**Product:** hydraulic log and brush grapple with rotator, for small forestry cranes

**Who and why**
- Owners of small timber trailers load logs and brush with light cranes. They need one tool that holds a full bundle or a single thin stem and turns it freely.

**Performance**
- Rated load 600 kg
- Tip force 5 kN per jaw where the tips meet
- Open tips at least 800 mm apart
- At least 0.07 m² of timber inside the jaws with the tips together
- Holds a single 100 mm stem
- Jaws close in 3 s or less at the lowest oil flow
- Turns without end, with at least 300 N m at 180 bar, and never faster than 50 rpm
- Swings freely at least 45° from plumb, both along and across a boom that falls 18° to its tip

**Size and mass**
- Crane pin to open tips: 850 mm at most
- Grapple width below the rotator: 280 mm at most
- Hanging mass without load: 70 kg at most

**Must fit**
- Crane boom of rectangular tube, 60 wide x 70 high x 4 mm; we supply its tip
- The common 1 t rotator class: 25 mm pin at the top eye, 39.5 mm shaft with a 20 mm cross hole
- Two double-acting crane valves: 180 bar, relief at 200 bar, 10 to 20 l/min, four 1/4 inch hoses, G1/4 ports

**Use**
- Outdoors, −23 to 49 °C, with mud, bark and knocks from logs
- The owner can take the grapple off the rotator in the forest without tools

**Business**
- 300 a year
- Middle price: cost matters, but not ahead of strength
- Our shop cuts, bends, machines, welds and paints steel. Regional suppliers offer castings, forgings, gears, heat treatment, grinding, plastics, rubber parts and hydraulics.

**Design reasoning**

The hanging load is 600 kg of timber plus nearly 60 kg of tool, so 6.4 kN at the crane pin. That is small. The oil is what sizes the jaws: if one jaw is blocked by a stump while the other is free, the whole cylinder force at relief pressure goes into the blocked one. I take that as the main load case.

**Closing two jaws with one cylinder**

With the tips together they hang about 345 mm below their pivots, so 5 kN per jaw needs 3.45 kN m in all. Two cylinders, one per jaw, would each need 25 kN on a 69 mm arm, or about 42 mm bore at 180 bar. But the jaw with less resistance would close first, so I would still need a tie between them, and twice the hoses. One upright cylinder driving both jaws needs about 300 mm between its pins. Even half of that on top of the body breaks the 850 mm height limit.

So one cylinder lies along the body. Its base sits on the narrow jaw's pivot pin, and its rod pushes levers on the wide jaw, 70 mm from that jaw's pivot. Two guide bars carry the motion on to the narrow jaw. The need is 3.45 kN m / 69 mm = 50 kN, or 60 mm bore. I take 63 mm, which gives 56 kN at 180 bar and 62 kN at 200. That makes about 5.6 kN per jaw before friction. The price is an arm of only 25 mm fully open and 39 mm fully shut, so the grip is weaker at both ends. A 600 kg load hanging in the closed tips needs only about 50 bar in the cylinder, and the crane's closed valve holds it.

The stroke is 123 mm. It takes 383 cm³, so closing lasts 2.3 s at 10 l/min.

The width is stacked from the middle outward. The rod eye ends at 45 mm, the guide bars fill 45.5 to 60.5, the levers 61 to 69, and the body's sides 80.5 to 85.5. The narrow tines lie at 95 to 103 and the wide ones at 106 to 114. The narrow tines therefore pass between the wide ones with 3 mm on each side, and go on closing round thin stems after the tips have met.

**What a blocked jaw does**

The rod pin carries 62.3 kN through two bushes 32.5 mm from its middle, and levers at 65 mm hold it. That is 1.01 kN m, or 384 MPa in a 30 mm pin. At 25 mm it would be 660 MPa. The narrow jaw's pivot pin sees more: between the cylinder's bushes at 48 mm and the body's at 87.5 mm, 1.23 kN m or 467 MPa. All jaw pins are therefore 30 mm, of 42CrMo4, hardened and ground, in greased bronze bushes.

Each side of the wide jaw's root tube passes 2.2 kN m from lever to tine. In a 45 x 10 mm tube that is 136 MPa of shear, or 235 MPa equivalent. The levers also ride on the pivot pin, which takes some of this off the tube.

If only the narrow jaw is blocked, the bars pull about 66 kN together where the tips meet. Each shank of 15 x 20 mm then sees 110 MPa. Nearly shut, it is 71 kN and 118 MPa. The eyes are worse, which is why they are 64 mm across.

On their 73 mm arm, the same 66 kN can put 4.8 kN m on one side of the root tube. In a 6 mm wall that would mean up to 650 MPa, and a cracked tube could drop the load. Even a solid 45 mm bar would see 465 MPa, too much for S355. Both jaws therefore have 10 mm walls of S690QL, which can be welded: 297 MPa of shear, or 514 equivalent, against 690. This costs 1.3 kg.

The fillets that join a tube to one tine, with those of the gusset, add up to about 1130 mm². At 22.5 mm from the tube's middle, 4.8 kN m loads them with 213 kN. That is 189 MPa, or 327 equivalent, against 460 in the wire. They are laid with little heat, or the tube would soften beside them.

The tines are 8 mm wear steel with 5 mm doublers along part of their length. Their edges stay square, to bite the bark.

**A body from folded sheet**

At 300 a year I don't want a casting this long, and a box of flat plates needs a weld at every corner. Two 5 mm sheets, each folded twice, meet in one seam on top. A 12 mm plate under the seam spreads the load round the shaft socket, and a belly plate keeps timber off the middle of the cylinder. The pivot bosses are 30 mm long and pass through the sheet, so their bushes bear on both sides of it.

Flat jaw parts are laser-cut, and round ones are sawn or turned. The body and the jaws are welded before their pivot holes are bored in line.

**Oil and load through one shaft**

A geared motor at 5:1 would need only about 60 N m, but it adds a gear set that takes every knock from a log, and a separate oil swivel. I choose a direct vane motor whose rotor and load shaft are one piece. With lobes of 43.5 mm radius, a 37 mm rotor and 42 mm height, 180 bar gives 18 x 42 x (43.5² − 37²) = 396 N m, or about 360 after friction. Leakage and the restrictor should leave 330 at standstill.

The motor takes 138 cm³ a turn, so 20 l/min would spin it at 145 rpm. A 1 mm one-way restrictor in each motor port passes about 6 l/min: 43 rpm at 180 bar and 46 at 200.

The top cover has a dome, a lug and ports at four angles, so it is sand cast in ductile iron and machined, and so is the bottom cover. The stator and rotor are hardened 42CrMo4, ground to 0.02 mm on each face. That is costly, but these gaps set the leakage.

Jaw oil runs down two bores in the shaft. The gripping line enters through a ring groove and gives no thrust. The opening line enters above the 35 mm journal and pushes down with 19 kN at 200 bar. With the load, the 51108 thrust bearing then sees about 26 kN, against roughly 60 kN static rating.

In the pin that joins shaft and socket, 400 N m makes 10 kN at each side of the shaft, or 33 MPa.

**Hanging and hoses**

One pin would let the load swing only one way and bend the rotator's lug the other way. Two crossed forks with 25 mm pins, 105 mm apart, swing both ways. The boom tip is 50 x 60 x 5 mm tube, welded into the boom. It sees 6.4 kN x 135 mm, or 57 MPa, where it leaves the boom.

Four feed hoses pass the link in two pairs and rise into elbows behind the top cover, inside a cast guard. Below the rotator, two hoses run from the shaft to quick couplings on the body and two more from there to the cylinder. These four turn with the grapple, so nothing twists. Hose fittings are rated at 225 bar.

**Putting it together and taking it apart**

The finished cylinder and both bars are pinned to the wide jaw, and that set slides into the body from its end. The narrow jaw follows, then both pivot pins, then the guide pins. A hole in the narrow tine lets a key reach the guide pin's screw. The rotator is built separately, and a shim is picked to centre the rotor under load. To take the grapple off, the owner sets it down, stops the pump and moves the jaw lever both ways to let the pressure off. Then both couplings part by hand, and the linch pin and the shaft pin pull out. The hoses from the shaft end in the loose coupling halves and stay with the rotator; if they led to the fixed halves, they would have to be unscrewed with a spanner. One fixed half is a socket and the other a plug, so the owner can't swap the lines, even with the shaft half a turn round. Every jaw pivot has a grease nipple.

**Against the brief**

- Load 600 kg: low stress in the boom tip and the shaft pin; link welds and rotator lug still to be calculated; to be tested with a proof load.
- Tip force 5 kN: about 5.6 kN before friction where the tips meet; to be tested.
- Opening 800 mm: met, about 920.
- Timber area 0.07 m²: met, about 0.075.
- 100 mm stem: estimated to hold from about 75 mm; to be tested.
- Closing in 3 s: met, 2.3 s.
- Endless turning: met. Torque 300 N m: about 330 expected; to be tested.
- 50 rpm limit: about 46 expected; to be tested.
- Swing 45°: the link gives 53° at the tightest; the slack of the hoses is to be tested.
- Height 850 mm: met, 758 open. The tips dip nearly 120 mm lower while closing.
- Width 280 mm: met, 249 over the coupling brackets.
- Mass 70 kg: about 62 with the boom piece; to be weighed.
- Boom, rotator class and oil ports: met, with a 50 x 60 mm tip in the boom's 52 x 62 mm inside, 25 mm eye, 39.5 mm shaft, 20 mm cross hole and G1/4.
- Removal without tools: met. One pin and two oil lines join the grapple to the rotator, and all three come apart by hand; to be tried with bare hands.
- −23 to 49 °C: seals to be tested cold; impact grades of the steel and the iron lug still to be set.
- Mud, bark and knocks: not shown. Wiper, V-ring and fitting guard are drawn, but the outer couplings need a guard or a trial among logs.
- 300 a year: not shown until the shop's hours are added up; patterns for only three castings. Cost: not costed.

Weak spots still open: with one jaw blocked, a guide bar's eye peaks at an estimated 345 MPa, close to yield. At 71 kN that becomes 371, over the 355 of S355, so the bars need S690QL or bigger eyes. A stem caught by one tine alone can twist a root tube to 514 MPa and its welds to 327, with some bending on top that I haven't calculated, and the brace between the tines takes only part of it. This bending and the welds' fatigue must be worked out before release. While opening at full pressure, the rotor clears the bottom cover by an estimated 0.004 mm. That is too little: the opening line needs a ring groove too, or the rotor a wider gap. The two jaw lines must never be swapped, or that thrust comes with every grip; their ports need marks, which aren't in the model yet.

Before release, a first pair of jaws is to be blocked at one tine each, at 200 bar, and the welds of their root tubes searched for cracks.

design.py (build123d, millimetres) builds the pieces and their assembly, and ends with product, the parts list, where each made piece names the folder of its shop programs. Its other words: bodies: what moves as one, the first standing still; joins: how the copies of a body hold; joints: a tree, each at 0 in the pose drawn; holds_by: the pair that keeps a setting, or hand, or load; stops: copies that meet at the end of a range; loops: pins that close a linkage; followers: pushed along until they touch; springs: their two ends; cables: drawn only; order: each copy with the way it comes from, and how far; show: about six seconds of the product at work; stands: false if it is held, hung or bolted down; mounted: what a wall, door or bench holds; part_of: the larger machine; carries: the load of its use; yearly: how many are made in a year; spec: the ratings, loads, sizes and flows of such a product; drives: what moves each axis; tools: tool points with their payload. Part 1 of 3:

FILE: design.py
"""Four-tine hydraulic brush grapple with vane rotator and swing link, hung from the tip of a small forestry crane."""
from functools import cache
from math import acos, atan2, cos, degrees, dist, hypot, pi, radians, sin, tan

from build123d import *


# ---- Axes. Heights count from the level of the jaw pivots
LEVEL = 283.4                                   # of the jaw pivots above the tips of the open tines
WIDE_PIVOT, NARROW_PIVOT = (-188, -10), (182, 8)
SHAFT_PIN_Z, ROTOR_Z, UPPER_PIN_Z = 151, 246, 475
ROTATOR_TURN, BOOM_RISE = 7, 18
UPPER_SWING = [-53, 120]                        # from where the link meets the boom to where a crane folds back; nothing meets there
LOWER_SWING = [-86, 86]                         # until the rotator meets the link
WIDE_TURN, NARROW_TURN = 123.5, 116.4           # from open to shut

# ---- Fits and small standard sizes
PIN_D, PIN_PLAY = 25, 0.06                      # the swing link's pins
JAW_PIN_D = 30                                  # all pins of the jaws, which bear the cylinder's 62 kN
WELD_GAP = 0.4                                  # across a part that is welded into a cut hole
LEAD = 0.5                                      # lead-in chamfer
EDGE_BREAK = 0.3                                # of cut edges, milled or tumbled, but for the tines', which bite the bark; not drawn
BUSH_D, BUSH_PRESS = 34, 0.06                   # wrapped bronze bushes, ISO 3547
BUSH_LONG = 25                                  # in the cylinder's sleeves
G14, G14_PITCH, G14_CORE = 13.16, 1.337, 11.8   # oil ports: G1/4, ISO 228
PORT_SPOT, BONDED_SEAL, STUD_L = 23, 1.5, 11    # the spot face clears the corners of a 19 mm hexagon
CENTRE_DEPTH = 4                                # 60 degree centre holes
NIPPLE_M, NIPPLE_SPOT = 6, 12                   # grease nipples: DIN 71412
TAP_DRILL, DRILL_POINT = {6: 5, 8: 6.8, 10: 8.5}, 0.3
CLEARANCE = {6: 6.6, 8: 9, 12: 13.5}

# ---- Crane tip, about the upper pin; the boom runs toward -y
TIP_W, TIP_H, TIP_WALL, TIP_R, TIP_ENDS = 50, 60, 5, 7, (-200, 30)
BOOM_W, BOOM_H, BOOM_WALL, BOOM_R, BOOM_ENDS = 60, 70, 4, 8, (-300, -135)       # the rest of the boom belongs to the crane
TIP_BUSH_D, TIP_BUSH_L = 35, 55                 # behind the link's cheeks
STOP_BOLT_AT = (-104, -9)
BOOM_LUG, BOOM_LUG_T = [(-122, 2, 2), (-91, 25, 2), (-122, 30, 2)], 8         # on both sides; corners: y, z, radius
SPACER_D, SPACER_WALL, SPACER_PLAY = 20, 3, 0.5   # keeps the stop bolt from crushing the tube
CARRIER_T, CARRIER_R, CARRIER_BEND, CARRIER_Y = 5, 10, 20, -66
CARRIER_FOOT, CARRIER_RISE, CARRIER_WAIST, CARRIER_W, CARRIER_FLANGE = 2, 44, 42, 184, 44
CLAMP_X, CLAMP_S = 70, 27
CLAMP_SIZE, CLAMP_COVER, CLAMP_PITCH = (36, 30, 27), (34, 30, 3), 20   # twin clamp, DIN 3015-3

# ---- Swing link
LINK_T, LINK_PLATE_T, LINK_PLATE_Z = 8, 10, 408
UPPER_FORK, UPPER_CHEEK_W = 56, 55
LOWER_FORK, LOWER_CHEEK_W = 39, 52
LINK_HEAD_AF, LINK_HEAD_H, LINK_THREAD, LINK_PITCH, LINK_TAIL, LINK_WASHER = 28, 11, 16, 2, 25, 3

# ---- Rotator. Heights count from the rotor's lower face
HOUSING_D, SPIGOT = 137, 4
STATOR_D, STATOR_H, STATOR_PLAY = 108, 42, 0.02                   # the stator is centred by turning the shaft before the screws are tightened
LOWER_FLANGE_Z, UPPER_FLANGE_Z = -12, 56
CONE_D, CONE_Z, NOSE_D, NOSE_Z = 100, -17, 72, -38
BOLT_R, BOLTS = 60, 6                                             # class 12.9, tightened to 38 N m
BOLT_SINK_D, BOLT_SINK = 14, 8
DOME_R, DOME_SHIFT, DOME_Z, DOME_DRAFT, CAST_FILLET = 51, 3, 95.5, 2, 2
EYE_Z, LUG_R, LUG_T, LUG_FLANK, LUG_DRAFT = 124.5, 27, 38, 18, 1
SHAFT_D, CROSS_D, CROSS_Z, SHAFT_END, OUTLET_Z = 39.5, 20, -95, -114, -55   # shaft and cross hole of the 1 t rotator class
OUTLET_FACE, OUTLET_FLOOR = 17, 2.5                               # from the axis
SEAL_LEAD = 1                                                     # chamfer of every hole in the shaft that a seal slides over
ROTOR_R, LOBE_R, RAMP_R, LAND = 37, 43.5, 10, 8                  # two-lobed bore
ROTOR_PLAY, LAND_PLAY = 0.02, 0.03                                # on each face with the rated load on the bearing, and at the lands, all ground
VANES, VANE_T, VANE_L, VANE_PLAY, SLOT_FLOOR = 4, 8, 16, 0.05, 20.5
VANE_PHASE = 45 + ROTATOR_TURN
FEED_W, FEED_DEPTH, FEED_END = 4, 1, -3                           # a groove in each flank takes the higher pressure under the vane
SPRING_HOLE, SPRING_DEPTH, SPRING_SPREAD = 5, 12, 22
SPRING_POCKET = 6                                                 # in the slot's floor; a taper sleeve holds the vanes in while the stator goes on
SPRING_D, SPRING_WIRE, SPRING_COILS, SPRING_FREE = 4.6, 0.6, 24, 31   # 5 to 11 N and 615 MPa at most, for millions of strokes
POCKET_R, POCKET_W, POCKET_ANGLES, DUCT_R, DUCT_W, DUCT_DEPTH = 39.5, 8, (15, 38), 47.5, 4, 4
VENT_R, VENT_W, VENT_DEPTH, VENT_ANGLE = 23, 6, 3, 28             # from each pocket to the room under a vane that is on its ramp
DOWEL_D, DOWEL_L, DOWEL_R, DOWEL_ANGLE = 5, 50, 41.5, 92          # two, off the lands' middle, so that the stator fits one way up
DOWEL_PLAY, DOWEL_HOLE = 0.03, (5.1, 5)                           # slip fit in the stator, close behind its ground lands; diameter and depth in the top cover
DOWEL_SEAT = (DOWEL_HOLE[0], (DOWEL_L - STATOR_H) / 2)            # in the bottom cover, where the dowel stands on the hole's floor
HOUSING_RING_D, HOUSING_RING_STEP = 102.6, 1.5                    # room for an O-ring 103 x 2
BEARING_D, BEARING_OD, BEARING_H, SHIM_T = 40, 60, 13, 0.5        # thrust ball bearing 51108
BEARING_PRESS, BEARING_PLAY = 0.01, 0.08                          # j6 on the shaft; E8 in the cover, where the washer finds its own centre
BEARING_RELIEF = (61.5, -8)                                       # round the cage and the turning washer: diameter, from
SHAFT_SEAL_GROOVE = (47, -28.5, -25.3)                            # for a rotary glide seal: diameter, from, to
V_RING_D, V_RING_H, V_RING_ROOM = 49.5, 7, 52                     # V-ring VA 40 as fitted, and its recess in the nose
JOURNAL_D, JOURNAL_PLAY, JOURNAL_TOP, SWIVEL_TOP = 35, 0.03, 81, 86   # the shaft has the same play in the bottom cover
SWIVEL_SEAL_GROOVES, OIL_GROOVE = ((42.5, 57.8, 61), (42.5, 75, 78.2)), (41, 64, 72)   # in the top cover
OIL_BORE_X, OIL_BORES_MEET, DRILLING = 7.5, -31, 5                # each long bore is drilled from both ends, under ten diameters deep
PLUG_D, PLUG_PITCH, PLUG_L, PLUG_DEPTH, PLUG_WAY = 10, 1, 8, 11, 10.5    # two, above the cross hole, put in through the shaft's end
SWIVEL_PLUG_L, SWIVEL_PLUG_DEPTH = 10, 13
PORT_FACE, PORT_FLOOR, PORT_THREAD, RISER_R = 50, 35, 12, 38.5
PORTS = {"left": (40, 69), "grip": (14, 69), "open": (-14, 83), "right": (-40, 69)}   # angle from +y, height
CUP_D, CUP_WALL, CUP_Z, CUP_PRESS = 55, 1.5, (-41.5, -38.5), 0.1
GUARD_WASHER_T = 2
GUARD_SPOT_D, GUARD_SPOT = 18, 1.5                                # spot face under each screw's washer: diameter, depth
GUARD_PAD, GUARD_TOP, GUARD_LOW, GUARD_RAIL = (52.5, 18), 70, 41, (46, 59)   # pad: inner edge, half length
GUARD_OUTSIDE = [(79, -18, 4), (79, 24, 60), (98, 132, 42), (0, 142, 300)]   # corners of one half: x, y, radius
GUARD_INSIDE = [(0, 125, 200), (81, 118, 22), (70, 45, 20), (70, 18, 3), (52.5, 18, 3), (52.5, -18, 3)]
CROSS_HEAD, LINCH_D = (34, 12), 6                                 # of the pin through shaft and socket
LINCH_RING_R, LINCH_WIRE, LINCH_SHUT = 16, 2.4, 8                 # shut, the ring lies on the shank, so many degrees off it
CROSS_PLAY, CROSS_FLAT, CROSS_LENGTH, LINCH_AT = 0.15, 13, 74, 62

# ---- Body
SIDE_T, SIDE_R, BODY_HALF = 5, 10, 85.5
CREASE_Z, TOP_Z, SHOULDER, CREASE_HALF, TOP_HALF = 77, 137, 20, 133, 105
BELLY_LINE = ((-119, -72), (80, -61))
SIDE_OUTLINE = [(-182, 24, 20), (-220, 22, 28), (-220, -42, 30), (-160, -42, 80), (*BELLY_LINE[0], 3), (*BELLY_LINE[1], 3),
                (135, -24, 150), (214, -24, 30), (214, 40, 30), (178, 43, 20)]
BELLY_L, BELLY_SET = 184, 2
MOUNT_SIZE = (200, 104, 12)                                       # under the top, round the socket
SOCKET_D, SOCKET_BORE, SOCKET_Z = 55, 40, (116, 177)              # takes the 39.5 mm rotator shaft
SOCKET_SEAM_D = 68                                                # hole in the top: the socket's fillet lies sunk in it, clear of the pin's head
LINCH_WINDOW = (32, 44, 3)                                        # through top and mount plate, for the linch pin's ring to swing shut
BOSS_D, BOSS_L, BOSS_SPOT = 50, 30, 23.5                          # round the jaw pivots; the bush is as long, and reaches through the body's side
BOSS_NIPPLE_IN, BOSS_NIPPLE_RISE = 8, 30                          # midway between side and jaw, looking outward and up
BRACKET_T, BRACKET_W, BRACKET_FOOT, BRACKET_TOE = 3, 32, (9, 52), 14   # the foot is measured up the shoulder
BRACKET_BOLT_X, BRACKET_BOLTS, BRACKET_EYE, BRACKET_R = 17, (21, 42), (66, 38), 26
BULKHEAD = 18                                                     # the coupling's stem: M18 x 1.5

# ---- Jaws, each about its pivot with x outward; outlines are corners: x, y, radius
TINE_T, DOUBLER_T, EAR_T, LEVER_T, FORK_T, GUSSET_T, SIDE_PLAY = 8, 5, 10, 8, 6, 8, 0.5
WIDE_IN, NARROW_IN = 106, 95                                      # half the room between the tines
WIDE_TINE = [(-34, 120, 45), (145, 61, 300), (268, -37, 280), (303, -183, 110), (286, -258, 5), (273, -258, 5),
             (269, -178, 240), (203, -44, 155), (66, -17, 170), (-40, -54, 37)]
WIDE_DOUBLER = [(96, 34, 3), (147, 40, 20), (260, -40, 280), (293, -183, 130), (281, -231, 3), (272, -146, 235), (209, -46, 155), (135, -17, 30)]
NARROW_TINE = [(46, 64, 37), (194, -9, 230), (282, -98, 260), (309, -196, 120), (290, -292, 5), (276, -290, 5),
               (286, -228, 170), (228, -99, 160), (117, -79, 100), (6, -112, 33)]
NARROW_DOUBLER = [(240, -52, 17), (283, -122, 200), (302, -198, 100), (289, -252, 3), (285, -205, 120), (250, -130, 150), (209, -89, 17)]
TUBE_D, TUBE_WALL, TUBE_PROUD = 45, 10, 3                         # one side alone can get 4.8 kN m
WIDE_TUBE, NARROW_TUBE = (8.5, 60), (68, 6.5)
BRACE_D, WIDE_BRACE, NARROW_BRACE = 28, (142, -4), (237, -87)
GUSSET_L, GUSSET_W, GUSSET_TOE, WIDE_GUSSET_WAY, NARROW_GUSSET_WAY = 98, 40, 4, -14, -23
STOP_D, STOP_L, STOP_AT = 20, 17, (147, -17)                      # a back-up: the piston ends the stroke 6 mm before the wide tine reaches it
EAR_R, EAR_HORN = 25, 30.5
KEY_HOLE_D = 25
ROD_PIN, GUIDE_PIN = (-66, 24), (50.5, -53)                       # on the wide and on the narrow jaw
LEVER_IN, LEVER_R, LEVER_HORN = 61, 24, 30                        # each lever also rides on its pivot pin, which shares the tube's load
WIDE_WRAP, NARROW_WRAP, FORK_WRAP = (110, 320), (90, 315), (140, 320)   # levers and forks are welded round the tube, from angle to angle
LEVER_HUMP_R, LEVER_KEEPER_WAY = 12, 70
BAR_T, BAR_W, BAR_EYE_R, BAR_FILLET = 15, 20, 32, 15
BAR_NIPPLE_WAY = 45                                               # from the shank, where the pull bends the eye least
GUIDE_SPIGOT_D, GUIDE_THREAD, GUIDE_WASHER_T = 20, 19, 4          # the guide pin is borne on both sides of its bar, by fork and lever
GUIDE_KEY, GUIDE_KEY_DEPTH = 12, 7                                # a hexagon socket holds it while its screw is tightened
KEEPER_T, KEEPER_R, KEEPER_TAIL_R, KEEPER_REACH, KEEPER_SPIGOT = 5, 16, 10, 35, 22
WIDE_KEEPER_WAY, NARROW_KEEPER_WAY = 13, 34
PIVOT_PIN_L, ROD_PIN_L, PIN_SOFT_END = 237, 145, 30               # hardened, but for the end that is welded

# ---- Cylinder. Lengths count from the base pin, retracted
BORE, BARREL_D, ROD_D, ROD_PLAY, STROKE = 63, 75, 32, 0.1, 123
BASE_SLEEVE_D, BASE_FLAT, ROD_SLEEVE_D, ROD_FLAT = 50, 22, 50, 22
RING_D, RING_WALL, RING_L, RING_Y = 28, 3, 15, 28                 # guards round the base sleeve's nipples
BARREL_Z, CAP_FACE = (45, 257), 50
CYLINDER_PORTS, PORT_SEAT, PORT_BOSS_D, PORT_BOSS_L, PORT_HOLE = (63, 221), 35.5, 22, 12, 6
PISTON_L, SKIRT_D, SKIRT_L, PISTON_PLAY, NUT_ROOM = 44, 54, 18, 0.2, (44, 26)
PISTON_SEAL_GROOVE, GUIDE_RING_GROOVE = (52, 23, 27.2), (60, 31, 40.7)
ROD_THREAD, ROD_PITCH, ROD_TAIL, ROD_RING_GROOVE = 20, 1.5, 43.5, (16.9, -10, -7.3)
GLAND_THREAD, GLAND_PITCH, GLAND_NOSE, GLAND_L, GLAND_FLANGE = 68, 1.5, 10, 40, 8   # screwed in with thread lock
GLAND_RING_GROOVE, ROD_SEAL_GROOVE = (58.2, 12.5, 16.5), (40, 24, 30.3)
WIPER_GROOVE, WIPER_MOUTH, WIPER_H = (40, 41, 46), 37.5, 8        # housing ISO 6195-A
SPANNER_HOLES, SPANNER_R, SPANNER_D, SPANNER_DEPTH = 4, 28, 5, 5

# ---- Hoses: 1/4 inch, wire braid
HOSE_D, FERRULE_D, FERRULE_L, FITTING_BORE = 12, 15, 29, 5
RESTRICTOR_BORE = 1                                               # into each motor port: 6 l/min at most, about 40 turns a minute
ADAPTER_HEX, ADAPTER_NOSE, NUT_GAP, HOSE_END_L = 8, 12.5, 3.5, 46
ELBOW_REACH, ELBOW_R, ELBOW_DROP = 38, 14, 46
BANJO_H, BANJO_L, BANJO_TURN = 14, 46, 22                         # on the cylinder
COUPLING_L, STEM_L, MALE_END_L = 59, 17, 39
WRAP_D, WRAP_T, WRAP_PITCH, WRAP_GAP = 28, 1.6, 26, 2.6
WRAP_RIGHT = [(46, 93, 258), (55, 89, 233), (80, 72, 219), (107, 44, 219), (130, 8, 235), (142, -14, 267), (144, -27, 304), (137, -36, 346),
              (122, -41, 390), (103, -48, 438), (86, -57, 481), (78, -65, 510)]
WRAP_LEFT = [(-46, 93, 258), (-53, 88, 233), (-70, 66, 219), (-87, 33, 219), (-96, -6, 233), (-102, -34, 265), (-102, -47, 304), (-97, -48, 344),
             (-90, -46, 388), (-83, -46, 434), (-80, -51, 473), (-77, -62, 506)]

# ---- Worked out
BOSS_OUT = {"wide": WIDE_IN - SIDE_PLAY, "narrow": NARROW_IN + TINE_T - SIDE_PLAY}
ROD_PIN_AT = (WIDE_PIVOT[0] - ROD_PIN[0], WIDE_PIVOT[1] + ROD_PIN[1])
GUIDE_PIN_AT = (NARROW_PIVOT[0] + GUIDE_PIN[0], NARROW_PIVOT[1] + GUIDE_PIN[1])
BAR_L, CYLINDER_L = dist(ROD_PIN_AT, GUIDE_PIN_AT), dist(ROD_PIN_AT, NARROW_PIVOT)
BAR_IN = LEVER_IN - SIDE_PLAY - BAR_T
FORK_IN = BAR_IN - SIDE_PLAY - FORK_T
BASE_SLEEVE_L, ROD_SLEEVE_L = 2 * (LEVER_IN - SIDE_PLAY), 2 * (BAR_IN - SIDE_PLAY)
ROD_L = CYLINDER_L - ROD_FLAT - CAP_FACE - PISTON_L
WIDE_TUBE_L, NARROW_TUBE_L = 2 * (WIDE_IN + TINE_T + TUBE_PROUD), 2 * (NARROW_IN + TINE_T + EAR_T)
WIDE_BRACE_L, NARROW_BRACE_L = 2 * WIDE_IN, 2 * (NARROW_IN - DOUBLER_T)
BOOM_PLAY = (BOOM_H - TIP_H) / 2 - BOOM_WALL      # the tip lies on the boom's lower wall
LOWER_PIN_Z, SPACER_L = ROTOR_Z + EYE_Z, TIP_W - 2 * TIP_WALL - SPACER_PLAY
UPPER_GRIP, LOWER_GRIP = UPPER_FORK + 2 * LINK_T, LOWER_FORK + 2 * LINK_T
SPRING_SEAT = SLOT_FLOOR - SPRING_POCKET
SPRING_L = LOBE_R - VANE_L + SPRING_DEPTH - SPRING_SEAT
SHAFT_GUIDE_D = SHAFT_D + JOURNAL_PLAY
BEARING_Z = ROTOR_PLAY - SHIM_T - BEARING_H
CUP_FLOOR = CUP_Z[0] + CUP_WALL + LEAD
V_RING_Z = CUP_FLOOR + V_RING_H
SIDE_TOP = CREASE_Z - (SIDE_R + SIDE_T) * tan(radians(SHOULDER / 2))
SHOULDER_L = (TOP_Z - SIDE_TOP - SIDE_R - SIDE_T) / cos(radians(SHOULDER))
TOP_W = BODY_HALF - SHOULDER_L * sin(radians(SHOULDER)) - (SIDE_R + SIDE_T)
BOLT_ANGLES = [90 + 360 * k / BOLTS for k in range(BOLTS)]
VANE_ANGLES = [VANE_PHASE + 360 * k / VANES for k in range(VANES)]
BASE = (Align.CENTER, Align.CENTER, Align.MIN)
HANGING = (Align.CENTER, Align.CENTER, Align.MAX)


def polar(r, angle):
    return r * cos(radians(angle)), r * sin(radians(angle))


def heading(a, b):
    return degrees(atan2(b[1] - a[1], b[0] - a[0]))


def rounded(corners):
    """An outline through corners (x, y, radius)."""
    with BuildSketch() as outline:
        with BuildLine():
            Polyline(*[c[:2] for c in corners], close=True)
        make_face()
        for x, y, r in corners:
            if r:
                fillet(outline.vertices().sort_by_distance((x, y, 0))[0], r)
    face = outline.face()
    return face if face.normal_at().Z > 0 else -face


def belted(*wheels):
    """The outline of a belt round circles (x, y, radius), which are given anticlockwise."""
    pairs = list(zip(wheels, wheels[1:] + wheels[:1]))
    normals = [heading(a, b) - degrees(acos((a[2] - b[2]) / dist(a[:2], b[:2]))) for a, b in pairs]

    def rim(wheel, angle):
        return Vector(wheel[:2]) + Vector(polar(wheel[2], angle))

    with BuildSketch() as outline:
        with BuildLine():
            for (a, b), onto, off in zip(pairs, normals, normals[1:] + normals[:1]):
                Line(rim(a, onto), rim(b, onto))
                ThreePointArc(rim(b, onto), rim(b, onto + (off - onto) % 360 / 2), rim(b, off))
        make_face()
    return outline.face()


def section(outside, inside=None, grooves=()):
    """Half the section of a turned piece: skins as (diameter, z) with z rising, and grooves as (diameter, diameter, from, to)."""
    inside = inside or [(0, outside[0][1]), (0, outside[-1][1])]
    with BuildSketch(Plane.XZ) as half:
        Polygon(*[(d / 2, z) for d, z in outside + inside[::-1]], align=None)
        for a, b, low, high in grooves:
            with Locations(((a + b) / 4, (low + high) / 2)):
                Rectangle(abs(a - b) / 2, high - low, mode=Mode.SUBTRACT)
    return half.sketch


def skin(d, low, high, edge=LEAD):
    """A plain round skin with both edges broken; a negative edge opens a bore's mouths."""
    return [(d - 2 * edge, low), (d, low + abs(edge)), (d, high - abs(edge)), (d - 2 * edge, high)]


def radial(angle, r, z):
    """The plane at radius r that looks outward, angle from +x."""
    return Plane((*polar(r, angle), z), x_dir=(*polar(1, angle + 90), 0), z_dir=(*polar(1, angle), 0))


# ================================================================ Crane tip
def make_boom_tip():
    with BuildPart() as tip:
        with BuildSketch(Plane.XZ.offset(-TIP_ENDS[1])):
            RectangleRounded(TIP_W, TIP_H, TIP_R)
            RectangleRounded(TIP_W - 2 * TIP_WALL, TIP_H - 2 * TIP_WALL, TIP_R - TIP_WALL, mode=Mode.SUBTRACT)
        extrude(amount=TIP_ENDS[1] - TIP_ENDS[0])
        with BuildSketch(Plane.YZ):
            Circle((TIP_BUSH_D + WELD_GAP) / 2)
            with Locations(STOP_BOLT_AT):
                Circle(CLEARANCE[12] / 2)
        extrude(amount=TIP_W, both=True, mode=Mode.SUBTRACT)
    return tip.part


def make_boom_end():
    with BuildPart() as boom:
        with BuildSketch(Plane.XZ.offset(-BOOM_ENDS[1])):
            RectangleRounded(BOOM_W, BOOM_H, BOOM_R)
            RectangleRounded(BOOM_W - 2 * BOOM_WALL, BOOM_H - 2 * BOOM_WALL, BOOM_R - BOOM_WALL, mode=Mode.SUBTRACT)
        extrude(amount=BOOM_ENDS[1] - BOOM_ENDS[0])
    return boom.part


def make_boom_lug():
    with BuildPart() as lug:
        extrude(rounded(BOOM_LUG), BOOM_LUG_T)
    return lug.part


def make_boom_spacer():
    return ring(SPACER_D - 2 * SPACER_WALL, SPACER_D, SPACER_L)


TIP_BUSH = skin(TIP_BUSH_D, -TIP_BUSH_L / 2, TIP_BUSH_L / 2), skin(PIN_D, -TIP_BUSH_L / 2, TIP_BUSH_L / 2, -LEAD)


def make_boom_bush():
    with BuildPart() as bush:
        revolve(section(*TIP_BUSH), Axis.Z)
        with Locations(radial(0, TIP_BUSH_D / 2, 0)):       # nipple, reached through the open nose
            Hole(NIPPLE_M / 2, TIP_BUSH_D / 4)
    return bush.part


CARRIER_LEG = (TIP_W + WELD_GAP) / 2
CARRIER_OUTLINE = [(-CARRIER_WAIST, CARRIER_RISE, 0), (-CARRIER_LEG - 8, CARRIER_FOOT, 3), (-CARRIER_LEG, CARRIER_FOOT, 0), (-CARRIER_LEG, TIP_H / 2, TIP_R),
                   (CARRIER_LEG, TIP_H / 2, TIP_R), (CARRIER_LEG, CARRIER_FOOT, 0), (CARRIER_LEG + 8, CARRIER_FOOT, 3), (CARRIER_WAIST, CARRIER_RISE, 0)]
CARRIER_WINGS = [(-CARRIER_WAIST, 0, 0), (CARRIER_WAIST, 0, 0), (CARRIER_W / 2, 12, 6), (CARRIER_W / 2, CARRIER_FLANGE, 6),
                 (-CARRIER_W / 2, CARRIER_FLANGE, 6), (-CARRIER_W / 2, 12, 6)]


def past_bend(start, radius, t, angle):
    """The plane in which a sheet goes on after it is folded up about x, y = start from its place in Plane.XY."""
    return Pos(0, start, radius + t) * Rot(angle, 0, 0) * Pos(0, 0, -radius - t)


def bend(half, radius, t, angle, start):
    """The bent strip, 2 x half long, of such a fold."""
    with BuildPart() as strip:
        with BuildSketch(Plane.XZ.offset(-start)):
            Rectangle(2 * half, t, align=(Align.CENTER, Align.MIN))
        revolve(axis=Axis((0, start, radius + t), (1, 0, 0)), revolution_arc=angle)
    return strip.part


CARRIER_WING = past_bend(CARRIER_RISE, CARRIER_R, CARRIER_T, CARRIER_BEND)


def carrier_faces():
    """The saddle over the boom, and the wings that take the clamps."""
    with BuildSketch() as wings:
        add(rounded(CARRIER_WINGS))
        with Locations((-CLAMP_X, CLAMP_S), (CLAMP_X, CLAMP_S)):
            Circle(CLEARANCE[6] / 2, mode=Mode.SUBTRACT)
    return rounded(CARRIER_OUTLINE), wings.face()


def make_hose_carrier():
    saddle, wings = carrier_faces()
    with BuildPart() as carrier:
        extrude(saddle, CARRIER_T)
        add(bend(CARRIER_WAIST, CARRIER_R, CARRIER_T, CARRIER_BEND, CARRIER_RISE))
        extrude(CARRIER_WING * wings, CARRIER_T)
    return carrier.part


# ================================================================ Swing link
def make_link_plate():
    with BuildPart() as plate:
        with BuildSketch():
            Rectangle(UPPER_FORK, LOWER_GRIP)
        extrude(amount=LINK_PLATE_T)
    return plate.part


def cheek(width, reach):
    with BuildPart() as plate:
        with BuildSketch():
            Circle(width / 2)
            Rectangle(width, reach, align=(Align.CENTER, Align.MAX))
        extrude(amount=LINK_T)
        Hole(PIN_D / 2)
    return plate.part


def make_upper_cheek():
    return cheek(UPPER_CHEEK_W, UPPER_PIN_Z - LINK_PLATE_Z)


def make_lower_cheek():
    return cheek(LOWER_CHEEK_W, LINK_PLATE_Z - LOWER_PIN_Z)


def link_pin_skin(grip):
    """From under the head to the tip; the shoulder lies flush with the far cheek, so that the nut can't pinch the fork."""
    d, end = PIN_D - 2 * PIN_PLAY, grip + LINK_TAIL
    return [(d, 0), (d, grip - LEAD), (d - 2 * LEAD, grip), (LINK_THREAD, grip), (LINK_THREAD, end - 1.5), (LINK_THREAD - 3, end)]


def link_pin_relief(grip):
    return LINK_THREAD - 3, grip, grip + 4


LINK_HEAD_SKIN = [(LINK_HEAD_AF - 1, -LINK_HEAD_H), (LINK_HEAD_AF + 6, -LINK_HEAD_H + 2), (LINK_HEAD_AF + 6, 0)]


def link_pin(grip):
    with BuildPart() as pin:
        revolve(section(LINK_HEAD_SKIN + link_pin_skin(grip), grooves=[(LINK_THREAD, *link_pin_relief(grip))]), Axis.Z)
        with BuildSketch():
            RegularPolygon(LINK_HEAD_AF / 2, 6, major_radius=False)
        extrude(amount=2 * grip, both=True, mode=Mode.INTERSECT)
    return pin.part


def make_upper_pin():
    return link_pin(UPPER_GRIP)


def make_lower_pin():
    return link_pin(LOWER_GRIP)


# ================================================================ Rotator
def cover_casting(flange):
    """The top cover's dome and lug, which share their two flanks, on a flange of the given skin."""
    foot = LUG_R / cos(radians(LUG_FLANK)) + (EYE_Z - UPPER_FLANGE_Z) * tan(radians(LUG_FLANK))
    peak = EYE_Z + LUG_R / sin(radians(LUG_FLANK))
    lean = tan(radians(LUG_DRAFT))
    with BuildPart() as cast:
        with Locations((0, DOME_SHIFT, UPPER_FLANGE_Z)):
            Cone(DOME_R, DOME_R - (DOME_Z - UPPER_FLANGE_Z) * tan(radians(DOME_DRAFT)), DOME_Z - UPPER_FLANGE_Z, align=BASE)
        fillet(cast.edges().sort_by(Axis.Z)[-1], 3)
        with BuildSketch(Plane.YZ):
            Polygon((-LUG_T / 2, DOME_Z), (-LUG_T / 2, UPPER_FLANGE_Z), (LUG_T / 2, UPPER_FLANGE_Z), (LUG_T / 2, DOME_Z),
                    (LUG_T / 2 - (peak - DOME_Z) * lean, peak), ((peak - DOME_Z) * lean - LUG_T / 2, peak), align=None)
        extrude(amount=DOME_R - 7, both=True)
        flanks = Plane.XZ * rounded([(-foot, UPPER_FLANGE_Z, 0), (foot, UPPER_FLANGE_Z, 0), (0, peak, LUG_R)])
        extrude(flanks, HOUSING_D, both=True, mode=Mode.INTERSECT)
        fillet(cast.edges().filter_by(Axis.X).filter_by_position(Axis.Z, DOME_Z, DOME_Z), 1.5 * CAST_FILLET)
        revolve(section(flange), Axis.Z)
        fillet(cast.faces().filter_by(Plane.XY).filter_by_position(Axis.Z, UPPER_FLANGE_Z, UPPER_FLANGE_Z)[0].inner_wires()[0].edges(), CAST_FILLET)
    return cast.part


TOP_COVER = (skin(HOUSING_D, STATOR_H - SPIGOT, UPPER_FLANGE_Z, 1)[:2] + [(HOUSING_D, UPPER_FLANGE_Z)],
             [(STATOR_D + 2, STATOR_H - SPIGOT), (STATOR_D, STATOR_H - SPIGOT + 1), (STATOR_D, STATOR_H), (JOURNAL_D + 1.5, STATOR_H),
              (JOURNAL_D, STATOR_H + 2), (JOURNAL_D, SWIVEL_TOP), (0, SWIVEL_TOP)])
DOWELS = [polar(DOWEL_R, DOWEL_ANGLE + turn) for turn in (0, 180)]
VENTS = [(polar(VENT_R, land + way * VENT_ANGLE), polar(POCKET_R, land + way * VENT_ANGLE)) for land in (90, 270) for way in (1, -1)]
GUARD_SCREWS = [(BOLT_R, 0), (-BOLT_R, 0)]
RISERS = [polar(RISER_R, 90 + PORTS[port][0]) for port in ("left", "right")]
# Each riser opens into a slot that runs on to the nearest vent, and is longer than a vane is thick
RISER_SLOTS = [(outer, riser) for (_, outer), riser in zip(VENTS, RISERS)]
LUG_NIPPLE = Plane((-LUG_R * cos(radians(LUG_FLANK)), 0, EYE_Z + LUG_R * sin(radians(LUG_FLANK))), x_dir=(0, 1, 0),
                   z_dir=(-cos(radians(LUG_FLANK)), 0, sin(radians(LUG_FLANK))))


def make_top_cover():
    with BuildPart() as cover:
        add(cover_casting(TOP_COVER[0]))
        revolve(section(TOP_COVER[1][:-1]), Axis.Z, mode=Mode.SUBTRACT)
        for d, low, high in (*SWIVEL_SEAL_GROOVES, OIL_GROOVE):
            with Locations((0, 0, low)):
                Cylinder(d / 2, high - low, align=BASE, mode=Mode.SUBTRACT)
        with BuildSketch(Plane.XZ):
            with Locations((0, EYE_Z)):
                Circle(PIN_D / 2)
        extrude(amount=LUG_T, both=True, mode=Mode.SUBTRACT)
        with Locations(LUG_NIPPLE):
            Hole(NIPPLE_M / 2, LUG_R - PIN_D / 4)
        with Locations(*[(*at, UPPER_FLANGE_Z) for at in GUARD_SCREWS + [polar(BOLT_R, a) for a in BOLT_ANGLES]]):
            Cylinder(8 / 2, STATOR_H, align=HANGING, mode=Mode.SUBTRACT)                    # M8
        with Locations(*[(*at, STATOR_H) for at in DOWELS]):
            Cylinder(DOWEL_HOLE[0] / 2, DOWEL_HOLE[1], align=BASE, mode=Mode.SUBTRACT)
        with BuildSketch(Plane.XY.offset(STATOR_H)):
            for start, end in VENTS + RISER_SLOTS:
                SlotCenterPoint((Vector(start) + Vector(end)) / 2, end, VENT_W)
        extrude(amount=VENT_DEPTH, mode=Mode.SUBTRACT)
        with Locations(*[(*at, STATOR_H) for at in RISERS]):                                # from the motor ports down to the stator
            Cylinder(DRILLING / 2, PORTS["left"][1] - STATOR_H, align=BASE, mode=Mode.SUBTRACT)
        for port, (angle, z) in PORTS.items():
            with Locations(radial(90 + angle, PORT_FACE, z)):
                Cylinder(PORT_SPOT / 2, PORT_SPOT / 2, align=BASE, mode=Mode.SUBTRACT)
                Cylinder(G14 / 2, PORT_THREAD, align=HANGING, mode=Mode.SUBTRACT)
                Cylinder(G14_CORE / 2, PORT_FACE - PORT_FLOOR, align=HANGING, mode=Mode.SUBTRACT)
                if port in ("open", "grip"):                                                # on into the swivel
                    Cylinder(DRILLING / 2, PORT_FACE - JOURNAL_D / 4, align=HANGING, mode=Mode.SUBTRACT)
    return cover.part


BOTTOM_COVER = ([(NOSE_D - 3, NOSE_Z), (NOSE_D + 1, NOSE_Z + 1.5), (CONE_D, CONE_Z), (CONE_D, LOWER_FLANGE_Z), (HOUSING_D - 2, LOWER_FLANGE_Z),
                 (HOUSING_D, LOWER_FLANGE_Z + 1), (HOUSING_D, SPIGOT - 1), (HOUSING_D - 2, SPIGOT)],
                [(V_RING_ROOM + 1, NOSE_Z), (V_RING_ROOM, NOSE_Z + LEAD), (V_RING_ROOM, V_RING_Z), (SHAFT_GUIDE_D + 1, V_RING_Z), (SHAFT_GUIDE_D, V_RING_Z + LEAD),
                 (SHAFT_GUIDE_D, BEARING_Z - 2), (SHAFT_GUIDE_D + 2, BEARING_Z), (BEARING_OD + BEARING_PLAY, BEARING_Z), (BEARING_OD + BEARING_PLAY, BEARING_RELIEF[1] - 1),
                 BEARING_RELIEF, (BEARING_RELIEF[0], 0), (STATOR_D, 0), (STATOR_D, SPIGOT - 1), (STATOR_D + 2, SPIGOT)])


def make_bottom_cover():
    with BuildPart() as cover:
        revolve(section(*BOTTOM_COVER, [(SHAFT_GUIDE_D, *SHAFT_SEAL_GROOVE)]), Axis.Z)
        with Locations(*[Pos(*polar(BOLT_R, a), LOWER_FLANGE_Z) * Rot(180, 0, 0) for a in BOLT_ANGLES]):
            Hole(CLEARANCE[8] / 2, SPIGOT - LOWER_FLANGE_Z)
            Cylinder(BOLT_SINK_D / 2, BOLT_SINK, align=HANGING, mode=Mode.SUBTRACT)
        with Locations(*DOWELS):
            Cylinder(DOWEL_SEAT[0] / 2, DOWEL_SEAT[1], align=HANGING, mode=Mode.SUBTRACT)
    return cover.part


STATOR_SKIN = [(HOUSING_RING_D, 0), (HOUSING_RING_D, HOUSING_RING_STEP), (STATOR_D - STATOR_PLAY, HOUSING_RING_STEP), (STATOR_D - STATOR_PLAY, STATOR_H - HOUSING_RING_STEP),
               (HOUSING_RING_D, STATOR_H - HOUSING_RING_STEP), (HOUSING_RING_D, STATOR_H)]
RAMP = degrees(acos((ROTOR_R - RAMP_R) / (LOBE_R - RAMP_R)))
# Each face has its oil pockets at the ramps (which land, which way from it), and a duct that runs half way round and joins the first two
STATOR_FACES = {STATOR_H: [(90, 1), (270, 1), (90, -1), (270, -1)], 0: [(90, -1), (270, -1)]}


def cam_bore(land_r=ROTOR_R):
    """Two lands that seal on the rotor, straight ramps, and two round lobes."""
    hub = polar(LOBE_R - RAMP_R, 90 - LAND - RAMP)
    turn = [tuple(h + r for h, r in zip(hub, polar(RAMP_R, 90 - LAND - RAMP * k / 2))) for k in range(3)]
    with BuildSketch() as bore:
        with BuildLine():
            CenterArc((0, 0), land_r, 90, -LAND)
            Line(polar(land_r, 90 - LAND), turn[0])
            ThreePointArc(*turn)
            CenterArc((0, 0), LOBE_R, 0, 90 - LAND - RAMP)
            mirror(about=Plane.XZ)
            mirror(about=Plane.YZ)
        make_face()
    return bore.face()


def oil_ways(pockets):
    ends = [land + way * POCKET_ANGLES[1] for land, way in pockets[:2]]
    with BuildSketch() as ways:
        for land, way in pockets:
            SlotArc(CenterArc((0, 0), POCKET_R, land + way * POCKET_ANGLES[0], way * (POCKET_ANGLES[1] - POCKET_ANGLES[0])), POCKET_W)
        SlotArc(CenterArc((0, 0), DUCT_R, ends[0], 180), DUCT_W)
        for angle in ends:
            SlotCenterPoint(polar((POCKET_R + DUCT_R) / 2, angle), polar(DUCT_R, angle), DUCT_W)
    return ways.sketch


def make_motor_stator():
    # The whole track is hardened and its lands and ramps are ground; the round lobes stay as finish-milled
    with BuildPart() as stator:
        revolve(section(STATOR_SKIN), Axis.Z)
        extrude(cam_bore(), STATOR_H, both=True, mode=Mode.SUBTRACT)
        for z, pockets in STATOR_FACES.items():
            extrude(Pos(0, 0, z) * oil_ways(pockets), DUCT_DEPTH, both=True, mode=Mode.SUBTRACT)
        with Locations(*DOWELS):
            Hole((DOWEL_D + DOWEL_PLAY) / 2)
    return stator.part


ROTOR_D = 2 * (ROTOR_R - LAND_PLAY)
SHAFT_SKIN = [(SHAFT_D - 3, SHAFT_END), (SHAFT_D, SHAFT_END + 3), (SHAFT_D, -7), (BEARING_D + BEARING_PRESS, -6), (BEARING_D + BEARING_PRESS, ROTOR_PLAY), (ROTOR_D, ROTOR_PLAY),
              (ROTOR_D, STATOR_H - ROTOR_PLAY), (JOURNAL_D - JOURNAL_PLAY, STATOR_H - ROTOR_PLAY), (JOURNAL_D - JOURNAL_PLAY, JOURNAL_TOP - 2), (JOURNAL_D - 1.5, JOURNAL_TOP)]
SPRING_ZS = (-SPRING_SPREAD / 2, SPRING_SPREAD / 2)
SPRING_SEATS = [radial(a, SPRING_SEAT, STATOR_H / 2 + z) for a in VANE_ANGLES for z in SPRING_ZS]
OIL_BORES = [(-OIL_BORE_X, 0), (OIL_BORE_X, 0)]
OIL_INLET = radial(0, JOURNAL_D / 2, sum(OIL_GROOVE[1:]) / 2)
PLUG_THREAD_Z = CROSS_Z + CROSS_D / 2 + PLUG_DEPTH


def make_motor_rotor_shaft():
    with BuildPart() as shaft:
        revolve(section(SHAFT_SKIN), Axis.Z)
        with Locations(*[radial(a, SLOT_FLOOR, STATOR_H / 2) for a in VANE_ANGLES]):
            Box(VANE_T, STATOR_H, ROTOR_R, align=BASE, mode=Mode.SUBTRACT)
        with Locations(*SPRING_SEATS):
            Cylinder(SPRING_HOLE / 2, SPRING_L, align=BASE, mode=Mode.SUBTRACT)
        with Locations(radial(0, SHAFT_D / 2, CROSS_Z), radial(180, SHAFT_D / 2, CROSS_Z)):
            CounterSinkHole(CROSS_D / 2, CROSS_D / 2 + SEAL_LEAD, SHAFT_D, 90)
        with Locations(radial(0, SHAFT_D / 2, OUTLET_Z), radial(180, SHAFT_D / 2, OUTLET_Z)):
            Cone(PORT_SPOT / 2, PORT_SPOT / 2 + SEAL_LEAD, SEAL_LEAD, align=HANGING, mode=Mode.SUBTRACT)
        with Locations(radial(0, OUTLET_FACE, OUTLET_Z), radial(180, OUTLET_FACE, OUTLET_Z)):
            Cylinder(PORT_SPOT / 2, PORT_SPOT / 2, align=BASE, mode=Mode.SUBTRACT)
            Cylinder(G14 / 2, PORT_THREAD, align=HANGING, mode=Mode.SUBTRACT)
            Cylinder(G14_CORE / 2, OUTLET_FACE - OUTLET_FLOOR, align=HANGING, mode=Mode.SUBTRACT)
        # The bore at +x grips: it is plugged, and fed by the cover's groove, whose pressure puts no thrust on the bearing.
        # The other opens the jaws, from the room above the journal
        with Locations(*[(*at, OIL_BORES_MEET) for at in OIL_BORES]):
            Cylinder(G14_CORE / 2, JOURNAL_TOP - OIL_BORES_MEET, align=BASE, mode=Mode.SUBTRACT)
            Cone(0, G14_CORE / 2, DRILL_POINT * G14_CORE, align=HANGING, mode=Mode.SUBTRACT)
        with Locations(*[(*at, SHAFT_END) for at in OIL_BORES]):
            for d, to in ((PLUG_D - PLUG_PITCH, OIL_BORES_MEET), (PLUG_D, PLUG_THREAD_Z), (PLUG_WAY, CROSS_Z)):
                Cylinder(d / 2, to - SHAFT_END, align=BASE, mode=Mode.SUBTRACT)
        with Locations((*OIL_BORES[1], JOURNAL_TOP)):
            Hole(G14 / 2, SWIVEL_PLUG_DEPTH)
        with Locations(OIL_INLET):
            CounterSinkHole(DRILLING / 2, DRILLING / 2 + SEAL_LEAD, JOURNAL_D / 2 - OIL_BORE_X, 90)
    return shaft.part


VANE_H = STATOR_H - 2 * ROTOR_PLAY


def make_vane():
    with BuildPart() as vane:
        with BuildSketch():
            Circle(VANE_L / 2)
            Rectangle(2 * VANE_L, VANE_T - VANE_PLAY, mode=Mode.INTERSECT)
        extrude(amount=VANE_H / 2, both=True)
        with Locations(*[radial(180, VANE_L / 2, z) for z in SPRING_ZS]):
            Hole(SPRING_HOLE / 2, SPRING_DEPTH)
        with Locations(*[radial(180, VANE_L / 2 - SPRING_DEPTH, z) for z in SPRING_ZS]):
            Cone(0, SPRING_HOLE / 2, DRILL_POINT * SPRING_HOLE, align=HANGING, mode=Mode.SUBTRACT)
        # The grooves end 2 mm inside the slot, so that the flank that is pressed against it stays shut
        with BuildSketch(*[Plane.XZ.offset(side * (VANE_T - VANE_PLAY) / 2) for side in (1, -1)]):
            SlotCenterPoint((-VANE_L / 2, 0), (FEED_END, 0), FEED_W)
        extrude(amount=FEED_DEPTH, both=True, mode=Mode.SUBTRACT)
    return vane.part


def ring(bore, d, height):
    with BuildPart() as part:
        Cylinder(d / 2, height, align=BASE)
        Hole(bore / 2)
    return part.part


def make_vane_spring():
    return ring(SPRING_D - 2 * SPRING_WIRE, SPRING_D, SPRING_L)


SEAL_CUP = ([(CUP_D - 3, CUP_Z[0]), (CUP_D, CUP_Z[0] + 1.5), (CUP_D, CUP_Z[1])],
            [(SHAFT_D - CUP_PRESS, CUP_Z[0]), (SHAFT_D - CUP_PRESS, CUP_Z[0] + CUP_WALL), (SHAFT_D + LEAD, CUP_FLOOR),
             (CUP_D - 2 * CUP_WALL, CUP_FLOOR), (CUP_D - 2 * CUP_WALL, CUP_Z[1])])


def make_seal_cup():
    with BuildPart() as cup:
        revolve(section(*SEAL_CUP), Axis.Z)
    return cup.part


GUARD_PARTING, GUARD_DRAFT = UPPER_FLANGE_Z - 2, 2


def guard_plan(z):
    """The bow's outline at height z: it draws in from the parting on both sides."""
    outer, inner = GUARD_OUTSIDE[:-1], GUARD_INSIDE[1:]
    corners = outer + GUARD_OUTSIDE[-1:] + [(-x, y, r) for x, y, r in outer[::-1] + inner[::-1]] + GUARD_INSIDE[:1] + inner
    shrink, drawn = abs(z - GUARD_PARTING) * tan(radians(GUARD_DRAFT)), []
    for before, (x, y, r), after in zip(corners[-1:] + corners, corners, corners[1:] + corners):
        way = heading(before, (x, y))
        turn = (heading((x, y), after) - way + 180) % 360 - 180
        dx, dy = polar(shrink / cos(radians(turn / 2)), way + turn / 2 + 90)
        drawn.append((x + dx, y + dy, r - shrink if turn > 0 else r + shrink))
    return Pos(0, 0, z) * rounded(drawn)


@cache
def guard_casting():
    """The guard as cast: a drafted bow, high at the two pads, that falls to a low rail round the fittings."""
    back, front = GUARD_OUTSIDE[-1][1], -GUARD_PAD[1]
    with BuildPart() as cast:
        loft([guard_plan(z) for z in (GUARD_LOW - 1, GUARD_PARTING, GUARD_TOP + 1)], ruled=True)
        side = rounded([(front - 1, GUARD_PARTING + LEAD, 0), (7, GUARD_LOW, 10), (60, GUARD_LOW, 100), (back, GUARD_RAIL[0] + 3, 0), (back, GUARD_RAIL[1] - 2, 0),
                        (85, GUARD_RAIL[1], 60), (45, GUARD_TOP, 40), (front - 1, GUARD_TOP, 0)])
        extrude(Plane.YZ * side, HOUSING_D, both=True, mode=Mode.INTERSECT)
    return cast.part


GUARD_STEP, GUARD_SEAT = HOUSING_D / 2 + 1, GUARD_TOP - GUARD_SPOT


def make_fitting_guard():
    with BuildPart() as guard:
        add(guard_casting())
        with Locations((0, 0, UPPER_FLANGE_Z)):                                              # milled to sit on the top cover's flange
            Box(2 * GUARD_STEP, 2 * GUARD_PAD[1] + 8, GUARD_TOP, align=HANGING, mode=Mode.SUBTRACT)
        with Locations(*[(*at, GUARD_TOP) for at in GUARD_SCREWS]):
            CounterBoreHole(CLEARANCE[8] / 2, GUARD_SPOT_D / 2, GUARD_SPOT)
    return guard.part


SHAFT_PIN_SKIN = [(CROSS_HEAD[0] - 2, -CROSS_HEAD[1]), (CROSS_HEAD[0], 1 - CROSS_HEAD[1]), (CROSS_HEAD[0], 0), (CROSS_D - CROSS_PLAY, 0),
                  (CROSS_D - CROSS_PLAY, CROSS_LENGTH - 3), (CROSS_D - 3, CROSS_LENGTH)]

def make_shaft_pin():
    with BuildPart() as pin:
        revolve(section(SHAFT_PIN_SKIN), Axis.Z)
        with Locations(radial(90, 0, LINCH_AT)):
            Hole((LINCH_D + 0.2) / 2)
        with Locations(radial(180, CROSS_FLAT, 0)):                                          # keeps the pin from turning; the top's seam is dressed flush under it
            Box(CROSS_HEAD[0], CROSS_HEAD[0], CROSS_HEAD[0], align=BASE, mode=Mode.SUBTRACT)
    return pin.part


# ================================================================ Body
SHOULDER_PLANE = past_bend(SIDE_TOP, SIDE_R, SIDE_T, SHOULDER)
TOP_PLANE = SHOULDER_PLANE * past_bend(SHOULDER_L, SIDE_R, SIDE_T, 90 - SHOULDER)
SIDE_BOLTS = [(-BRACKET_BOLT_X, s - (CREASE_Z - SIDE_TOP)) for s in BRACKET_BOLTS]
LINCH_WINDOW_X = -(SOCKET_SEAM_D + LINCH_WINDOW[0]) / 2


def side_faces(hand):
    """The three flat faces of a side, seen from inside: wall, shoulder and half of the top."""
    with BuildSketch() as wall:
        add(rounded([(hand * x, y, r) for x, y, r in [(CREASE_HALF, SIDE_TOP, 0), (-CREASE_HALF, SIDE_TOP, 0)] + SIDE_OUTLINE]))
        with Locations(*[(hand * x, y) for x, y in (WIDE_PIVOT, NARROW_PIVOT)]):
            Circle((BOSS_D + WELD_GAP) / 2, mode=Mode.SUBTRACT)
    with BuildSketch() as shoulder:
        Polygon((-CREASE_HALF, 0), (CREASE_HALF, 0), (TOP_HALF, SHOULDER_L), (-TOP_HALF, SHOULDER_L), align=None)
    with BuildSketch() as top:
        Rectangle(2 * TOP_HALF, TOP_W, align=(Align.CENTER, Align.MIN))
        with Locations((0, TOP_W)):
            Circle(SOCKET_SEAM_D / 2, mode=Mode.SUBTRACT)
        with Locations((hand * (LINCH_WINDOW_X + LINCH_WINDOW[0] / 2), TOP_W)):
            RectangleRounded(2 * LINCH_WINDOW[0], *LINCH_WINDOW[1:], mode=Mode.SUBTRACT)
    return wall.face(), shoulder.face(), top.face()


def body_side(hand):
    wall, shoulder, top = side_faces(hand)
    with BuildPart() as side:
        extrude(wall, SIDE_T, dir=(0, 0, 1))
        add(bend(CREASE_HALF, SIDE_R, SIDE_T, SHOULDER, SIDE_TOP))
        extrude(SHOULDER_PLANE * shoulder, SIDE_T)
        add(SHOULDER_PLANE * bend(TOP_HALF, SIDE_R, SIDE_T, 90 - SHOULDER, SHOULDER_L))
        extrude(TOP_PLANE * top, SIDE_T)
        with Locations(*[SHOULDER_PLANE * Pos(*at) for at in SIDE_BOLTS]):
            Cylinder(CLEARANCE[8] / 2, SIDE_T, align=BASE, mode=Mode.SUBTRACT)
    return side.part


def make_front_side():
    return body_side(-1)


def make_rear_side():
    return body_side(1)


def make_mount_plate():
    with BuildPart() as plate:
        with BuildSketch():
            RectangleRounded(*MOUNT_SIZE[:2], 3)
            with Locations((LINCH_WINDOW_X, 0)):
                RectangleRounded(*LINCH_WINDOW, mode=Mode.SUBTRACT)
        extrude(amount=MOUNT_SIZE[2])
        Hole((SOCKET_D + WELD_GAP) / 2)
    return plate.part


def make_belly_plate():
    with BuildPart() as plate:
        with BuildSketch():
            Rectangle(BELLY_L, 2 * (BODY_HALF - SIDE_T))
        extrude(amount=SIDE_T)
    return plate.part


SOCKET = [skin(d, SOCKET_Z[0] - SHAFT_PIN_Z, SOCKET_Z[1] - SHAFT_PIN_Z, edge) for d, edge in ((SOCKET_D, 1), (SOCKET_BORE, -1))]


def make_shaft_socket():
    with BuildPart() as socket:
        revolve(section(*SOCKET), Axis.Z)
        with Locations(radial(0, 0, 0)):
            Hole(CROSS_D / 2)
    return socket.part


PIVOT_BOSS = skin(BOSS_D, -BOSS_L, 0, 1), skin(BUSH_D, -BOSS_L, 0, -LEAD)
BOSS_NIPPLE = radial(270, BOSS_SPOT, -BOSS_NIPPLE_IN)


def make_pivot_boss():
    with BuildPart() as boss:
        revolve(section(*PIVOT_BOSS), Axis.Z)
        with Locations(BOSS_NIPPLE):
            Cylinder(NIPPLE_SPOT / 2, BOSS_D / 4, align=BASE, mode=Mode.SUBTRACT)
            Hole(NIPPLE_M / 2, BOSS_SPOT - BUSH_D / 4)
    return boss.part


BRACKET_LONG = BRACKET_FOOT[1] - BRACKET_FOOT[0]
BRACKET_MID = sum(BRACKET_FOOT) / 2
BRACKET_UPRIGHT = past_bend(-2 * BRACKET_T, BRACKET_T, BRACKET_T, 90)
BRACKET_HOLE = (BRACKET_EYE[0] - BRACKET_MID, BRACKET_EYE[1] - 2 * BRACKET_T)


def bracket_faces():
    """The foot, with x up the shoulder, and the upright with its eye."""
    half = BRACKET_LONG / 2
    with BuildSketch() as foot:
        add(rounded([(half, -2 * BRACKET_T, 0), (-half, -2 * BRACKET_T, 0), (-half, -BRACKET_W, 3), (half, -BRACKET_W, 3)]))
        with Locations(*[(s - BRACKET_MID, -BRACKET_BOLT_X) for s in BRACKET_BOLTS]):
            Circle(CLEARANCE[8] / 2, mode=Mode.SUBTRACT)
    toe, heel = (-half, BRACKET_TOE - 2 * BRACKET_T), (half, 0)
    touch = [Vector(BRACKET_HOLE) + Vector(polar(BRACKET_R, heading(BRACKET_HOLE, p) + way * degrees(acos(BRACKET_R / dist(BRACKET_HOLE, p)))))
             for p, way in ((toe, -1), (heel, 1))]
    with BuildSketch() as upright:
        with BuildLine():
            Polyline(touch[0], toe, (-half, 0), heel, touch[1])
            ThreePointArc(touch[1], Vector(BRACKET_HOLE) + Vector(polar(BRACKET_R, 45)), touch[0])
        make_face()
        with Locations(BRACKET_HOLE):
            Circle((BULKHEAD + 0.5) / 2, mode=Mode.SUBTRACT)
    return foot.face(), upright.face()


def make_coupling_bracket():
    foot, upright = bracket_faces()
    with BuildPart() as bracket:
        extrude(foot, BRACKET_T, dir=(0, 0, 1))
        add(bend(BRACKET_LONG / 2, BRACKET_T, BRACKET_T, 90, -2 * BRACKET_T))
        extrude(BRACKET_UPRIGHT * upright, BRACKET_T, dir=(0, -1, 0))
    return bracket.part


# ================================================================ Jaws
def make_wide_jaw_tine():
    with BuildPart() as tine:
        extrude(rounded(WIDE_TINE), TINE_T)
        Hole(JAW_PIN_D / 2)
        with Locations(WIDE_TUBE):
            Hole((TUBE_D + WELD_GAP) / 2)
        with Locations(polar(KEEPER_REACH, WIDE_KEEPER_WAY)):
            Hole(8 / 2)                                                                      # M8
    return tine.part


def make_narrow_jaw_tine():
    with BuildPart() as tine:
        extrude(rounded(NARROW_TINE), TINE_T)
        with Locations(NARROW_TUBE):
            Hole((TUBE_D + WELD_GAP) / 2)
        with Locations(GUIDE_PIN):                                                           # lets the key reach the guide pin's screw
            Hole(KEY_HOLE_D / 2)
    return tine.part


def make_wide_jaw_doubler():
    with BuildPart() as doubler:
        extrude(rounded(WIDE_DOUBLER), DOUBLER_T)
    return doubler.part


def make_narrow_jaw_doubler():
    with BuildPart() as doubler:
        extrude(rounded(NARROW_DOUBLER), DOUBLER_T)
    return doubler.part


def tube_skins(length):
    """Both ends stand open to the hand, and are chamfered outside and in."""
    return skin(TUBE_D, -length / 2, length / 2), skin(TUBE_D - 2 * TUBE_WALL, -length / 2, length / 2, -LEAD)


def root_tube(length):
    with BuildPart() as tube:
        revolve(section(*tube_skins(length)), Axis.Z)
    return tube.part


def make_wide_jaw_tube():
    return root_tube(WIDE_TUBE_L)


def make_narrow_jaw_tube():
    return root_tube(NARROW_TUBE_L)


def round_bar(d, length):
    with BuildPart() as bar:
        Cylinder(d / 2, length)
    return bar.part


def make_wide_jaw_brace():
    return round_bar(BRACE_D, WIDE_BRACE_L)


def make_narrow_jaw_brace():
    return round_bar(BRACE_D, NARROW_BRACE_L)


STOP_SKIN = skin(STOP_D, 0, STOP_L, 1)


def make_jaw_stop():
    with BuildPart() as stop:
        revolve(section(STOP_SKIN), Axis.Z)
    return stop.part


def make_jaw_gusset():
    with BuildPart() as gusset:
        outline = rounded([(0, 6, 0), (6, 0, 0), (GUSSET_L, 0, 0), (GUSSET_L, GUSSET_TOE, 2), (6, GUSSET_W, 3), (0, GUSSET_W, 0)])
        extrude(Pos(0, 0, -GUSSET_T / 2) * outline, GUSSET_T)
    return gusset.part


def saddled(plate, tube, wrap):
    """A plate cut to two horns, which lie round the root tube from one angle to the other."""
    with BuildSketch() as outline:
        add(plate)
        with Locations(tube):
            Circle((TUBE_D + WELD_GAP) / 2, mode=Mode.SUBTRACT)
            Polygon((0, 0), *[polar(2 * TUBE_D, a) for a in (wrap[1], sum(wrap) / 2 + 180, wrap[0])], align=None, mode=Mode.SUBTRACT)
    return outline.face()


EAR_WAY, EAR_REACH = heading((0, 0), NARROW_TUBE), hypot(*NARROW_TUBE)
LEVER_SCREW = tuple(p + d for p, d in zip(ROD_PIN, polar(KEEPER_REACH, LEVER_KEEPER_WAY)))
EAR_SCREW = polar(KEEPER_REACH, NARROW_KEEPER_WAY - EAR_WAY)


def make_narrow_jaw_ear():
    with BuildPart() as ear:
        extrude(saddled(belted((0, 0, EAR_R), (EAR_REACH, 0, EAR_HORN)), (EAR_REACH, 0), (90, 270)), EAR_T, dir=(0, 0, 1))
        Hole(JAW_PIN_D / 2)
        with Locations(EAR_SCREW):
            Hole(8 / 2)                                                                      # M8
    return ear.part


def make_wide_jaw_lever():
    with BuildPart() as lever:
        plate = belted((0, 0, EAR_R), (*WIDE_TUBE, LEVER_HORN), (*LEVER_SCREW, LEVER_HUMP_R), (*ROD_PIN, LEVER_R))
        extrude(saddled(plate, WIDE_TUBE, WIDE_WRAP), LEVER_T, dir=(0, 0, 1))
        with Locations((0, 0), ROD_PIN):
            Hole(JAW_PIN_D / 2)
        with Locations(LEVER_SCREW):
            Hole(8 / 2)                                                                      # M8
    return lever.part


def make_narrow_jaw_lever():
    with BuildPart() as lever:
        plate = belted((0, 0, EAR_R), (*GUIDE_PIN, LEVER_R), (*NARROW_TUBE, LEVER_HORN))
        extrude(saddled(plate, NARROW_TUBE, NARROW_WRAP), LEVER_T, dir=(0, 0, 1))
        Hole(JAW_PIN_D / 2)
        with Locations(GUIDE_PIN):
            Hole(GUIDE_SPIGOT_D / 2)
    return lever.part


def make_narrow_jaw_fork():
    """It is welded after the lever, from the side away from it, on a mandrel through both holes of the guide pin."""
    with BuildPart() as fork:
        extrude(saddled(belted((*GUIDE_PIN, LEVER_R), (*NARROW_TUBE, LEVER_HORN)), NARROW_TUBE, FORK_WRAP), FORK_T, dir=(0, 0, 1))
        with Locations(GUIDE_PIN):
            Hole(JAW_PIN_D / 2)
    return fork.part


BAR_EYES = [Rot(0, 0, turn) * Pos(-BAR_L / 2, 0) * Rot(0, 0, BAR_NIPPLE_WAY + 90) for turn in (0, 180)]
BAR_NIPPLES = [eye * Location(radial(270, BAR_EYE_R, BAR_T / 2)) for eye in BAR_EYES]
